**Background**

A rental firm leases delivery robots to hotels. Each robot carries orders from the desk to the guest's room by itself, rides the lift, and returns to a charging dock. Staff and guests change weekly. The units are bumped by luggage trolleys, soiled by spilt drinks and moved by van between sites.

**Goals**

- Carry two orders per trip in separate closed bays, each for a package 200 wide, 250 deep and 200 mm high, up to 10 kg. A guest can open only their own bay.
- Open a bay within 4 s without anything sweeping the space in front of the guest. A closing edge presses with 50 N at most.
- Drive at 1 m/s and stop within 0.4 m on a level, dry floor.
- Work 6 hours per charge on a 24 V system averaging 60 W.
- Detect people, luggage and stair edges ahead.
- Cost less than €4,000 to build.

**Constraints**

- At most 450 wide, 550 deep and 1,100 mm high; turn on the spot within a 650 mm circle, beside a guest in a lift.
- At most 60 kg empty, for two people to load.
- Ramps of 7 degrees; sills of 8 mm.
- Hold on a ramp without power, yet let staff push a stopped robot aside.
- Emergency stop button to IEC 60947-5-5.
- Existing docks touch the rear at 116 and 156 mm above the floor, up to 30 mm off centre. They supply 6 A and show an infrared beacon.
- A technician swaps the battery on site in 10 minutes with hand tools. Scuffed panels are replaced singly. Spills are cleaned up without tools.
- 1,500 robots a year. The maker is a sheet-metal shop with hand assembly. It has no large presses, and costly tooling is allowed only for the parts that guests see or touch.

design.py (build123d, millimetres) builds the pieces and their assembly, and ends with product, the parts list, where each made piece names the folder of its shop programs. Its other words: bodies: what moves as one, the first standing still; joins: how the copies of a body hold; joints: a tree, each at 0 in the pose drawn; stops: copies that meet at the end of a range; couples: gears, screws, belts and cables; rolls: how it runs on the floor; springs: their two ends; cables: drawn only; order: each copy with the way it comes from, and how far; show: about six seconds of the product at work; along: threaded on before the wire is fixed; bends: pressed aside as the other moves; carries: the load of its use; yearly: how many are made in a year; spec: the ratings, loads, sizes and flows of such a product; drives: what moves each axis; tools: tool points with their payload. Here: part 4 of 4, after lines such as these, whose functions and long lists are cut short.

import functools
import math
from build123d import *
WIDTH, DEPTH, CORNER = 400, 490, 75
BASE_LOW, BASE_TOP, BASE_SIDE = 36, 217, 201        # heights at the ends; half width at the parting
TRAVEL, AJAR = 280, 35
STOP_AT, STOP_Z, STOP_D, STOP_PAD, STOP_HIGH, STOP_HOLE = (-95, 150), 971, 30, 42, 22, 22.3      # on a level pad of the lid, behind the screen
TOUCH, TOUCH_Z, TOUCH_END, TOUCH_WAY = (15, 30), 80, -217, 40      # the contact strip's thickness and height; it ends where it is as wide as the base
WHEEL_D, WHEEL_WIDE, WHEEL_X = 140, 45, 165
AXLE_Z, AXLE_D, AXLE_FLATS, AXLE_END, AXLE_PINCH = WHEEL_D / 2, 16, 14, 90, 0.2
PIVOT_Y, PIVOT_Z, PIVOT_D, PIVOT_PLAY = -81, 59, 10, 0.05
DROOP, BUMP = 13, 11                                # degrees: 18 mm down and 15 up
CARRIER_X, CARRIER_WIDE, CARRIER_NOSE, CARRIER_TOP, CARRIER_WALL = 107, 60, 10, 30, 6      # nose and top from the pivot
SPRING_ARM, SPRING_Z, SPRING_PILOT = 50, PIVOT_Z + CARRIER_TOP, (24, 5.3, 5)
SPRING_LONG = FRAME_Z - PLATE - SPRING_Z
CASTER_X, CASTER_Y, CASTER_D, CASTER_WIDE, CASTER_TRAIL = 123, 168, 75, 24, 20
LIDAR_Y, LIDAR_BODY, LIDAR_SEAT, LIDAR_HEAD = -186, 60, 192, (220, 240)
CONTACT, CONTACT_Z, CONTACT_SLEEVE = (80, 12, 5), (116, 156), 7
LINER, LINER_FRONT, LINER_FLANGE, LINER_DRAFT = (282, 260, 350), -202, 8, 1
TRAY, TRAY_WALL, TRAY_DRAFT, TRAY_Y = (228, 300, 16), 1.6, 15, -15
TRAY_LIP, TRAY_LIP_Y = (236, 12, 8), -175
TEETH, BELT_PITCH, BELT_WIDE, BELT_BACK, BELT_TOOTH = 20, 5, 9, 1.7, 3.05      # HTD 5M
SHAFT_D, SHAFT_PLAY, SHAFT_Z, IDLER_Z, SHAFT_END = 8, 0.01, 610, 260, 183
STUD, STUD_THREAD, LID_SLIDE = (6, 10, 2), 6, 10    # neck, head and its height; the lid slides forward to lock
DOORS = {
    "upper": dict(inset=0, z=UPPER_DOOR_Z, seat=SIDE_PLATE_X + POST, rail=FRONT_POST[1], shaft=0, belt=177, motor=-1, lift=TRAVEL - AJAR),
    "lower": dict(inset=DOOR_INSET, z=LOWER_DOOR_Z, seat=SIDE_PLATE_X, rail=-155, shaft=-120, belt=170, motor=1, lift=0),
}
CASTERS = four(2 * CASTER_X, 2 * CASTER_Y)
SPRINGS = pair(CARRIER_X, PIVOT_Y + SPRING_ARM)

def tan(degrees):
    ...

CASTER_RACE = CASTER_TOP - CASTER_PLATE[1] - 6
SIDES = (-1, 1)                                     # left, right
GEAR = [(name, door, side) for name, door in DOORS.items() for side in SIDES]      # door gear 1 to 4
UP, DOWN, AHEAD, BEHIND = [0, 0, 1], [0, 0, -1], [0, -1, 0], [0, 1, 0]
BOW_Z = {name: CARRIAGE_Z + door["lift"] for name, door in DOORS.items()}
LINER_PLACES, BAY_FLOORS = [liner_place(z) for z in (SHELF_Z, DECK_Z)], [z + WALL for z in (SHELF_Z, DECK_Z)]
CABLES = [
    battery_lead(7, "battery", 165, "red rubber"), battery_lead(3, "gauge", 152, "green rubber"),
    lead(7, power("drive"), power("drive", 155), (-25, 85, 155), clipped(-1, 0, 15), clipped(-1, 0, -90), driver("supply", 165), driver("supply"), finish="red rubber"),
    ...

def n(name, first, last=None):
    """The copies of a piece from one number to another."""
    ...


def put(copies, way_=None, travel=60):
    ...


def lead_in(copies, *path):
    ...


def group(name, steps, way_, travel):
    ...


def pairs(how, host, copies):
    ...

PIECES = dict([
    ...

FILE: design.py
    # Screws into metal come with a locking patch, but for the terminals', which have wave washers; the idlers' nuts get thread locker.
    *[(name, {"bought": what}) for name, what in {
        "Frame screw": "ISO7380 M6x16", "Deck screw": "ISO10642 M6x16", "Caster screw": "ISO7380 M5x8", "Cap screw": "ISO7380 M5x16", "Strap screw": "ISO7380 M5x8",
        "Pivot screw": "ISO7380 M6x12", "Pivot washer": "ISO7089 M6", "Bracket screw": "ISO7380 M5x8", "Pilot screw": "ISO7380 M5x12", "Lip screw": "ISO10642 M4x16",
        "Terminal screw": "ISO7380 M4x10", "Wave washer": "DIN137 M4", "Rebound buffer": "FOOT 20x8", "Bump buffer": "FOOT 20x8",
        "Idler screw": "ISO7380 M5x40", "Case screw": "ISO7380 M4x8", "Short screw": "ISO7380 M4x8", "Cover screw": "ISO7380 M4x10",
        "Gap screw": "ISO7380 M4x12", "Liner screw": "ISO10642 M4x8", "Set screw": "ISO4026 M4x6", "Board screw": "ISO7380 M3x6", "Bow screw": "ISO7380 M3x8",
        "Carriage screw": "ISO7380 M3x6", "Speaker screw": "ISO7380 M3x8", "Clamp screw": "ISO7380 M3x10", "Lug screw": "ISO7380 M3x14", "Switch screw": "ISO7380 M3x20",
        "Rail screw": "ISO4762 M3x8", "Short rail screw": "ISO4762 M3x6", "Tapping screw": "TAPPING 2.9x9.5", "Camera screw": "TAPPING 2.2x6.5", "Washer": "ISO7089 M4",
        "Insert M3": "INSERT M3x5", "Insert M4": "INSERT M4x8", "Clinch nut M4": "CLINCH M4", "Clinch nut M5": "CLINCH M5",
        "Long standoff": "STANDOFF M3x10", "Short standoff": "STANDOFF M3x8", "Power switch": "SWITCH rocker"}.items()],
])

WHEEL_NAMES = {"left": -1, "right": 1}
CASTER_NAMES = ("front left", "front right", "rear left", "rear right")
MM_PER_DEGREE = TEETH * BELT_PITCH / 360
BODIES, JOINTS, STOPS, COUPLES, DRIVES = {"frame": ["Chassis-1"]}, [], [], [], []
JOINS = [
    *pairs("press", "Chassis-1", n("Clinch nut M5", 1, 20) + n("Clinch nut M4", 1, 8)),
    *pairs("press", "Base frame-1", n("Clinch nut M4", 9, 20) + n("Clinch nut M5", 29, 30) + n("Long standoff", 1, 6)),
    *pairs("snap", "Base frame-1", n("Cable bushing", 1, 2)), *pairs("glue", "Base frame-1", n("Cable clip", 1, 4)),
    *pairs("press", "Shelf-1", n("Clinch nut M4", 21, 28) + n("Long standoff", 7, 10)), ["Cable bushing-3", "Shelf-1", "snap"], ["Reserve battery-1", "Shelf-1", "glue"], ["Deck bushing-1", "Deck-1", "snap"],
    *pairs("press", "Top plate-1", n("Clinch nut M4", 29, 37) + n("Short standoff", 1, 4)), ["Cable bushing-4", "Top plate-1", "snap"],
    *pairs("press", "Lid-1", n("Insert M4", 1, 6)), ["Insert M4-7", "Left shell-1", "press"], ["Insert M4-8", "Right shell-1", "press"],
    *pairs("press", "Upper door-1", n("Insert M3", 1, 12)), *pairs("press", "Lower door-1", n("Insert M3", 13, 24)),
    *pairs("glue", "Front cover-1", ["Left light-1", "Right light-1", "Skirt-1", "Contact strip-1"]),
    *pairs("glue", "Rear cover-1", ["Skirt-2", "Cover socket-1"]), ["Power switch-1", "Rear cover-1", "snap"], ["Brake release-1", "Rear shell-1", "snap"],
    *pairs("glue", "Lid-1", ["Lens-1", "Antenna-1", "Antenna-2"]), ["Slot brush-1", "Left shell-1", "glue"], ["Slot brush-2", "Right shell-1", "glue"],
    *pairs("glue", "Chassis-1", n("Rebound buffer", 1, 2)), ["Battery pad-1", "Battery strap-1", "glue"],
    ["Band strip-1", "Light band-1", "glue"], ["Screen gasket-1", "Screen frame-1", "glue"],
    *[[f"{piece}-{k}", f"Bay liner-{k}", how] for k in (1, 2) for piece, how in (("Spill tray", "rests"), ("Bay lamp", "glue"), ("Grommet", "snap"))],
]

for k, (name, side) in enumerate(WHEEL_NAMES.items(), 1):
    bushes = n("Guide bush", 2 * k - 1, 2 * k)
    BODIES[f"{name} carrier"] = [*[f"{piece}-{k}" for piece in ("Wheel carrier", "Hub stator", "Axle cap", "Spring pilot", "Pilot screw")], *n("Cap screw", 4 * k - 3, 4 * k), *bushes]
    BODIES[f"{name} wheel"] = [f"Hub rotor-{k}", f"Tyre-{k}"]
    JOINS += [*pairs("press", f"Wheel carrier-{k}", bushes), *pairs("press", f"Pivot bracket-{k}", n("Clinch nut M5", 17 + 4 * k, 20 + 4 * k)), [f"Bump buffer-{k}", f"Pivot bracket-{k}", "glue"]]
    JOINTS += [{"name": f"{name} suspension", "type": "hinge", "on": "frame", "moves": f"{name} carrier", "at": [side * CARRIER_X, PIVOT_Y, PIVOT_Z], "axis": [1, 0, 0], "range": [-DROOP, BUMP]},
               {"name": f"{name} wheel", "type": "hinge", "on": f"{name} carrier", "moves": f"{name} wheel", "at": [side * WHEEL_X, 0, AXLE_Z], "axis": [1, 0, 0]}]
    # The droop is used where the floor falls away between the casters, as at the foot of a ramp.
    STOPS += [{"joint": f"{name} suspension", "at": at, "between": [f"Wheel carrier-{k}", f"{buffer}-{k}"]} for at, buffer in ((-DROOP, "Rebound buffer"), (BUMP, "Bump buffer"))]
    DRIVES.append({"joint": f"{name} wheel", "by": [f"Hub stator-{k}", f"Hub rotor-{k}"], "rated": 5, "peak": 9, "speed": 820, "brake": True})

for k, (name, (x, y)) in enumerate(zip(CASTER_NAMES, CASTERS), 1):
    BODIES[f"{name} fork"], BODIES[f"{name} caster"] = [f"Caster fork-{k}"], [f"Caster wheel-{k}"]
    JOINTS += [{"name": f"{name} swivel", "type": "hinge", "on": "frame", "moves": f"{name} fork", "at": [x, y, CASTER_RACE], "axis": UP},
               {"name": f"{name} caster", "type": "hinge", "on": f"{name} fork", "moves": f"{name} caster", "at": [x, y + CASTER_TRAIL, CASTER_D / 2], "axis": [1, 0, 0]}]

for k, (name, door) in enumerate(DOORS.items(), 1):
    a, b, leaf, travel = 2 * k - 1, 2 * k, f"{name} door", (-door["lift"], TRAVEL - door["lift"])
    BODIES[leaf] = [*[f"{name.title()} {piece}-1" for piece in ("door", "bow", "stay")], *n("Insert M3", 12 * k - 11, 12 * k), *n("Bow screw", 12 * k - 11, 12 * k),
                    *n("Carriage", a, b), *n("Carriage", a + 4, b + 4), *n("Carriage screw", 16 * k - 15, 16 * k), *n("Belt clamp", a, b), *n("Clamp plate", a, b),
                    *n("Clamp screw", 4 * k - 3, 4 * k), *(n("Clamp screw", 9, 12) if name == "upper" else n("Lug screw", 1, 4))]
    BODIES[f"{name} shaft"] = [f"Cross shaft-{k}", f"Motor sleeve-{k}", f"Set screw-{k + 4}", *[c for piece in ("Pulley", "Set screw", "Shaft spacer", "Bearing inner ring") for c in n(piece, a, b)]]
    JOINTS += [{"name": leaf, "type": "slide", "on": "frame", "moves": leaf, "at": [0, door["rail"], BOW_Z[name]], "axis": UP, "range": list(travel)},
               {"name": f"{name} shaft", "type": "hinge", "on": "frame", "moves": f"{name} shaft", "at": [0, door["shaft"], SHAFT_Z], "axis": [-1, 0, 0]}]
    STOPS += [{"joint": leaf, "at": at, "between": [f"Carriage-{a + 4 * end}", f"Rail stop-{2 * a - 1 + end}"]} for end, at in enumerate(travel)]
    COUPLES.append({"follows": f"{name} shaft", "drive": leaf, "ratio": 1 / MM_PER_DEGREE, "between": [f"Pulley-{a}", f"Belt clamp-{a}"], "belt": f"Belt-{a}"})
    # 0.9 A gives the rated force, and the bridge's 1.5 A the peak.
    DRIVES.append({"joint": leaf, "by": [f"Door motor-{k}", f"Motor sleeve-{k}"], "rated": 55, "peak": 110, "speed": 100, "brake": True})      # the brake is the worm, which locks itself
    for j, (hand, side) in enumerate(WHEEL_NAMES.items(), a):
        idler = f"{name} {hand} idler"
        BODIES[idler] = [f"Idler wheel-{j}"]
        JOINTS.append({"name": idler, "type": "hinge", "on": "frame", "moves": idler, "at": [side * door["belt"], door["shaft"], IDLER_Z], "axis": [-1, 0, 0]})
        COUPLES.append({"follows": idler, "drive": f"{name} shaft", "between": [f"Idler wheel-{j}", f"Pulley-{j}"], "belt": f"Belt-{j}"})
        JOINS += [[f"Bearing outer ring-{j}", f"Drive plate-{j - a + 1}", "press"], *pairs("press", f"Rail-{j}", n("Rail stop", 2 * j - 1, 2 * j))]

BODIES["lidar head"] = ["Lidar head-1"]
JOINTS.append({"name": "lidar", "type": "hinge", "on": "frame", "moves": "lidar head", "at": [0, LIDAR_Y, LIDAR_HEAD[0]], "axis": UP})
DRIVES.append({"joint": "lidar", "by": ["Lidar base-1", "Lidar head-1"], "rated": 0.005, "peak": 0.01, "speed": 3600})


def wheel_unit(k, name, side):
    """Arm, motor and bracket are joined on the bench, and screwed to the chassis' step from the front."""
    ends = list(zip((2 * k - 1, 2 * k), ([-1, 0, 0], [1, 0, 0])))
    return [*group(f"{name} wheel unit", [
        put([f"Wheel carrier-{k}"]), *[put([f"Guide bush-{j}"], out, 30) for j, out in ends], put([f"Spring pilot-{k}"], UP, 30), put([f"Pilot screw-{k}"], UP, 30),
        put([f"Hub stator-{k}", f"Hub rotor-{k}", f"Tyre-{k}"], DOWN, 130), put([f"Axle cap-{k}"], DOWN, 80), put(n("Cap screw", 4 * k - 3, 4 * k), DOWN, 80),
        *group(f"{name} bracket", [put([f"Pivot bracket-{k}"]), put([*n("Clinch nut M5", 17 + 4 * k, 20 + 4 * k), f"Bump buffer-{k}"], BEHIND, 40)], AHEAD, 40),
        put([f"Pivot pin-{k}"], [-side, 0, 0], 80), *[put([f"{piece}-{j}"], out) for j, out in ends for piece in ("Pivot washer", "Pivot screw")]], UP, 200),
        put(n("Bracket screw", 4 * k - 3, 4 * k), AHEAD, 150)]


def rail_steps(j, out):
    screws = n("Rail screw", 6 * j - 5, 6 * j) if j <= 2 else n("Short rail screw", 6 * j - 17, 6 * j - 12)
    return [put([f"Rail-{j}", f"Carriage-{j}", f"Carriage-{j + 4}"], out), put(screws, out), put(n("Rail stop", 2 * j - 1, 2 * j), out)]

def drive_plate_steps(k, side):
    """The left plate takes the upper door's motor and switches, the right one the lower door's."""
    out, inward = [side, 0, 0], [-side, 0, 0]
    return [*group(f"drive plate {k}", [
        put([f"Drive plate-{k}"]), *[put([f"Bearing outer ring-{j}", f"Bearing inner ring-{j}"], out, 30) for j in (k, k + 2)],
        put([f"Door motor-{k}", f"Motor sleeve-{k}"], inward), put(n("Short screw", 3 + 4 * k, 6 + 4 * k), out, 30),
        put(n("Limit switch", 2 * k - 1, 2 * k), out, 30), put(n("Switch screw", 4 * k - 3, 4 * k), out, 40), *rail_steps(k + 2, out)], UP, 700),
        lead_in(n("Cover screw", 3 * k, 3 * k + 2), [-20 * side, 0, 0], [0, -300, 0]), *rail_steps(k, out)]


def belt_steps(j, side):
    out = [side, 0, 0]
    return [put([f"Shaft spacer-{j}"], out), *group(f"belt {j}", [
        put([f"Belt-{j}"]), lead_in([f"Pulley-{j}"], [0, 0, -3], [60 * side, 0, 0]), lead_in([f"Idler wheel-{j}", f"Idler axle-{j}"], [0, 0, 3], [60 * side, 0, 0]),
        put([f"Belt clamp-{j}"], AHEAD), put([f"Clamp plate-{j}"], out), lead_in(n("Clamp screw", 2 * j - 1, 2 * j), [0, 12, 0], [0, 0, 20], [60 * side, 0, 0])], out, 80),
        put([f"Set screw-{j}"], UP, 320), put([f"Idler screw-{j}"], out), lead_in([f"Idler nut-{j}"], [-8 * side, 0, 0], [0, 0, 40], [0, -300, 0])]


def door_steps(k, name):
    screws = n("Clamp screw", 9, 12) if name == "upper" else n("Lug screw", 1, 4)
    return [*group(f"{name} leaf", [put([f"{name.title()} door-1"]), put(n("Insert M3", 12 * k - 11, 12 * k), BEHIND, 90),
                                    put([f"{name.title()} bow-1", f"{name.title()} stay-1"], BEHIND, 100), put(n("Bow screw", 12 * k - 11, 12 * k), BEHIND, 250)], AHEAD, 260),
            *[put(n("Carriage screw", 16 * k - 15 + 8 * j, 16 * k - 8 + 8 * j) + screws[2 * j:2 * j + 2], [side, 0, 0]) for j, side in enumerate(SIDES)]]


def bay_steps(k):
    return [*group(f"bay {k}", [put([f"Bay liner-{k}"]), lead_in([f"Bay lamp-{k}"], [0, 0, -20], [0, -400, 0]), put([f"Grommet-{k}"], [0, 1, -round(tan(LINER_DRAFT), 4)], 30)], AHEAD, 420),
            lead_in(n("Liner screw", 2 * k - 1, 2 * k), [0, 0, 40], [0, -400, 0]), put([f"Tray lip-{k}"], AHEAD, 100), lead_in(n("Lip screw", 2 * k - 1, 2 * k), [0, 0, 40], [0, -100, 0]),
            lead_in([f"Spill tray-{k}"], [0, 0, TRAY_LIP[2] + 2], [0, -400, 0])]


ORDER = [
    put(["Chassis-1"]), put(n("Clinch nut M5", 1, 16) + n("Clinch nut M4", 5, 6), UP), put(n("Clinch nut M4", 7, 8) + n("Clinch nut M5", 19, 20), AHEAD),
    put(n("Clinch nut M5", 17, 18) + n("Clinch nut M4", 1, 4), DOWN, 80), put(n("Rebound buffer", 1, 2), UP, 100),
    *[step for k, (name, side) in enumerate(WHEEL_NAMES.items(), 1) for step in wheel_unit(k, name, side)],
    put(n("Pillar", 1, 8), UP, 160), put(n("Frame screw", 1, 8), DOWN, 120),
    *[put([f"Caster plate-{k}", f"Caster fork-{k}", f"Caster wheel-{k}"], DOWN, 120) for k in (1, 2, 3, 4)], put(n("Caster screw", 1, 16), DOWN, 110),
    *group("strap", [put(["Battery strap-1"]), put(["Battery pad-1"], DOWN, 120)], UP, 200), put(n("Strap screw", 1, 2), UP, 200),
    put(["Servo driver-1"], UP, 160), put(n("Case screw", 1, 4), UP, 160), put(n("Wheel spring", 1, 2), UP, 140),
    # With the wheels hanging, the springs stand 6 mm over the pillars; the frame's screws draw it down.
    *group("base frame", [
        put(["Base frame-1"]), put(n("Clinch nut M4", 9, 12) + n("Clinch nut M5", 29, 30) + n("Long standoff", 1, 6), UP), put(n("Clinch nut M4", 13, 18), DOWN), put(n("Clinch nut M4", 19, 20), AHEAD),
        put(n("Cable bushing", 1, 2) + n("Deck spacer", 1, 4), UP), put(n("Frame screw", 17, 20) + n("Cable clip", 1, 4) + n("Spring pilot", 3, 4) + ["Power board-1"], DOWN),
        put(n("Pilot screw", 3, 4) + n("Board screw", 1, 6), DOWN),
        *group("lidar", [put(["Lidar bracket-1"]), put(["Lidar base-1", "Lidar head-1"], UP), put(n("Board screw", 7, 10), DOWN)], DOWN, 80), put(n("Case screw", 5, 8), DOWN),
        put(["Navigation computer-1", "Inertial unit-1"], UP), put(n("Case screw", 9, 12) + n("Board screw", 11, 12), UP)], UP, 100),
    put(n("Frame screw", 9, 16), UP, 80),
    *group("battery", [put(["Battery-1"]), put(["Battery handle-1"], BEHIND), put(n("Strap screw", 3, 4), BEHIND)], BEHIND, 260), put(n("Strap screw", 5, 6), BEHIND),
    *group("front cover", [
        put(["Front cover-1"]), put(["Left light-1", "Right light-1", "Contact strip-1"], AHEAD, 80),
        put(n("LED board", 1, 2) + ["Sonar-1"], BEHIND, 260), put(n("Tapping screw", 1, 6), BEHIND, 260), put(["Skirt-1"], DOWN, 30)], AHEAD, 280),
    put(n("Washer", 3, 4), DOWN, 110), put(n("Cover screw", 1, 2), DOWN, 110),
    *group("rear cover", [
        put(["Rear cover-1"]), put(n("Charging contact", 1, 2) + ["Power switch-1"], BEHIND, 40),
        put(n("Contact sleeve", 1, 2) + n("Washer", 1, 2) + ["Fan-1", "Dock sensor-1", "Cover socket-1"], AHEAD, 260),
        *[put(copies, AHEAD, 260) for copies in (n("Ring terminal", 1, 2), n("Wave washer", 1, 2), n("Washer", 5, 6))],
        put(n("Terminal screw", 1, 2) + n("Short screw", 1, 2) + n("Tapping screw", 7, 12), AHEAD, 260), put(["Skirt-2"], DOWN, 30)], BEHIND, 280),
    put(n("Short screw", 3, 6), BEHIND, 40), put(["Gap cover-1"], UP), put(n("Gap screw", 1, 2), UP),
    *group("tower frame", [put(["Deck-1"]), put(n("Front post", 1, 2) + n("Rear post", 1, 2) + ["Deck bushing-1"], UP), put(n("Frame screw", 21, 24) + n("Depth camera", 1, 2), DOWN),
                           put(n("Board screw", 13, 16), DOWN)], UP, 100),
    put(n("Deck screw", 1, 4), UP, 40),
    *drive_plate_steps(1, -1), *drive_plate_steps(2, 1),
    *[put([f"Cross shaft-{k}"], [-door["motor"], 0, 0], 400) for k, door in enumerate(DOORS.values(), 1)], put(n("Set screw", 5, 6), UP, 320),
    *[step for j, (_, _, side) in enumerate(GEAR, 1) for step in belt_steps(j, side)],
    *group("shelf", [put(["Shelf-1"]), put(n("Clinch nut M4", 21, 22), [1, 0, 0]), put(n("Clinch nut M4", 23, 24), [-1, 0, 0]), put(n("Clinch nut M4", 25, 28), DOWN, 110),
                     put(n("Long standoff", 7, 10) + ["Cable bushing-3", "Reserve battery-1"], UP), put(["Door board-1"], DOWN, 110), put(n("Board screw", 17, 20), DOWN, 110)], UP, 400),
    *[put(n("Case screw", 13 + 2 * j, 14 + 2 * j), [side, 0, 0]) for j, side in enumerate(SIDES)], lead_in(n("Cover screw", 9, 10), [0, -20, 0], [0, 0, 300]),
    *bay_steps(2), *bay_steps(1), put(["Sill-1"], AHEAD, 100), put(n("Short screw", 15, 17), UP, 30),
    *group("top plate", [
        put(["Top plate-1"]), put(n("Clinch nut M4", 29, 37) + n("Short standoff", 1, 4), DOWN, 30), put(["Cable bushing-4", "Speaker-1"], UP, 30),
        put(["Screen computer-1"], UP, 30), put(n("Board screw", 21, 24), UP, 30), put(n("Speaker screw", 1, 4), DOWN, 30)], UP, 60),
    put(n("Frame screw", 25, 28), UP, 40), *group("light band", [put(["Light band-1"]), put(["Band strip-1"], UP, 40)], UP, 60), put(n("Short screw", 24, 26), UP, 40),
    *door_steps(2, "lower"), *door_steps(1, "upper"),
    *[step for k, (name, side) in enumerate(WHEEL_NAMES.items(), 1) for step in (
        {"group": f"{name} shell", "steps": [put([f"{name.title()} shell-1"]), put([f"Slot brush-{k}", f"Insert M4-{k + 6}"], [-side, 0, 0]), put([f"Shell tie-{k}"], [-side, 0, 0])]},
        lead_in([f"@{name} shell"], [0, 0, 6], [80 * side, 0, 0]), lead_in([f"Cover screw-{k + 20}"], [-20 * side, 0, 0], [0, 0, 30], [0, 200, 0]))],
    put(n("Short screw", 18, 23), UP, 40),
    {"group": "lid", "steps": [
        put(["Lid-1"]), put(n("Insert M4", 1, 6) + ["Lens-1"], DOWN), put(["Stop button-1"], UP), put(["Stop contacts-1"], DOWN), *group("screen", [put(["Screen frame-1", "Screen glass-1"]), put(["Screen gasket-1"], UP, 30)], DOWN, 80),
        put(["Camera-1"], DOWN), put(n("Tapping screw", 13, 16) + n("Camera screw", 1, 2) + n("Lid stud", 1, 2), DOWN), put(n("Antenna", 1, 2), DOWN)]},
    lead_in(["@lid"], [0, LID_SLIDE, 0], [0, 0, 80]),
    put(n("Cover screw", 11, 14), DOWN, 30), *group("rear shell", [put(["Rear shell-1"]), put(["Brake release-1"], BEHIND, 40)], BEHIND, 100), put(n("Cover screw", 15, 20), BEHIND, 40),
]

product = {
    "name": "Hotel delivery robot",
    "yearly": 1500,
    "pieces": PIECES,
    "bodies": BODIES,
    "joins": JOINS,
    "joints": JOINTS,
    "stops": STOPS,
    "couples": COUPLES,
    "drives": DRIVES,
    "rolls": {"along": AHEAD, "wheels": [["left wheel", "Tyre-1"], ["right wheel", "Tyre-2"], *[[f"{name} caster", f"Caster wheel-{k}"] for k, name in enumerate(CASTER_NAMES, 1)]]},
    "springs": [{"copy": f"Wheel spring-{k}", "from": ["left carrier" if x < 0 else "right carrier", [x, y, SPRING_Z]], "to": ["frame", [x, y, SPRING_Z + SPRING_LONG]]}
                for k, (x, y) in enumerate(SPRINGS, 1)],
    "bends": [[f"Slot brush-{k}", f"Upper {band}-1"] for k in (1, 2) for band in ("bow", "stay")],
    "cables": CABLES,
    "order": ORDER,
    "tools": [{"on": f"Spill tray-{k}", "at": [0, TRAY_Y, z + TRAY_WALL], "payload_kg": 10} for k, z in enumerate(BAY_FLOORS, 1)],
    "carries": [{"on": [f"Spill tray-{k}"], "newtons": 100} for k in (1, 2)],
    "show": [{"move": {"upper door": AJAR}, "seconds": 0.5},
             {"move": {"roll": 600, "lidar": 1440}, "seconds": 1.5},
             {"light": True, "seconds": 0.3},
             {"move": {"upper door": AJAR - TRAVEL}, "seconds": 1.2},
             {"move": {"upper door": AJAR}, "seconds": 1},
             {"move": {"lower door": TRAVEL}, "seconds": 1.2},
             {"move": {"lower door": 0, "upper door": 0}, "seconds": 1}],
    "spec": {"size": [2 * BASE_SIDE, DEPTH + CONTACT[2] + TOUCH[0], STOP_Z + STOP_HIGH], "grams": 50000, "volts": 24, "watts": 60, "run_hours": 6},
}
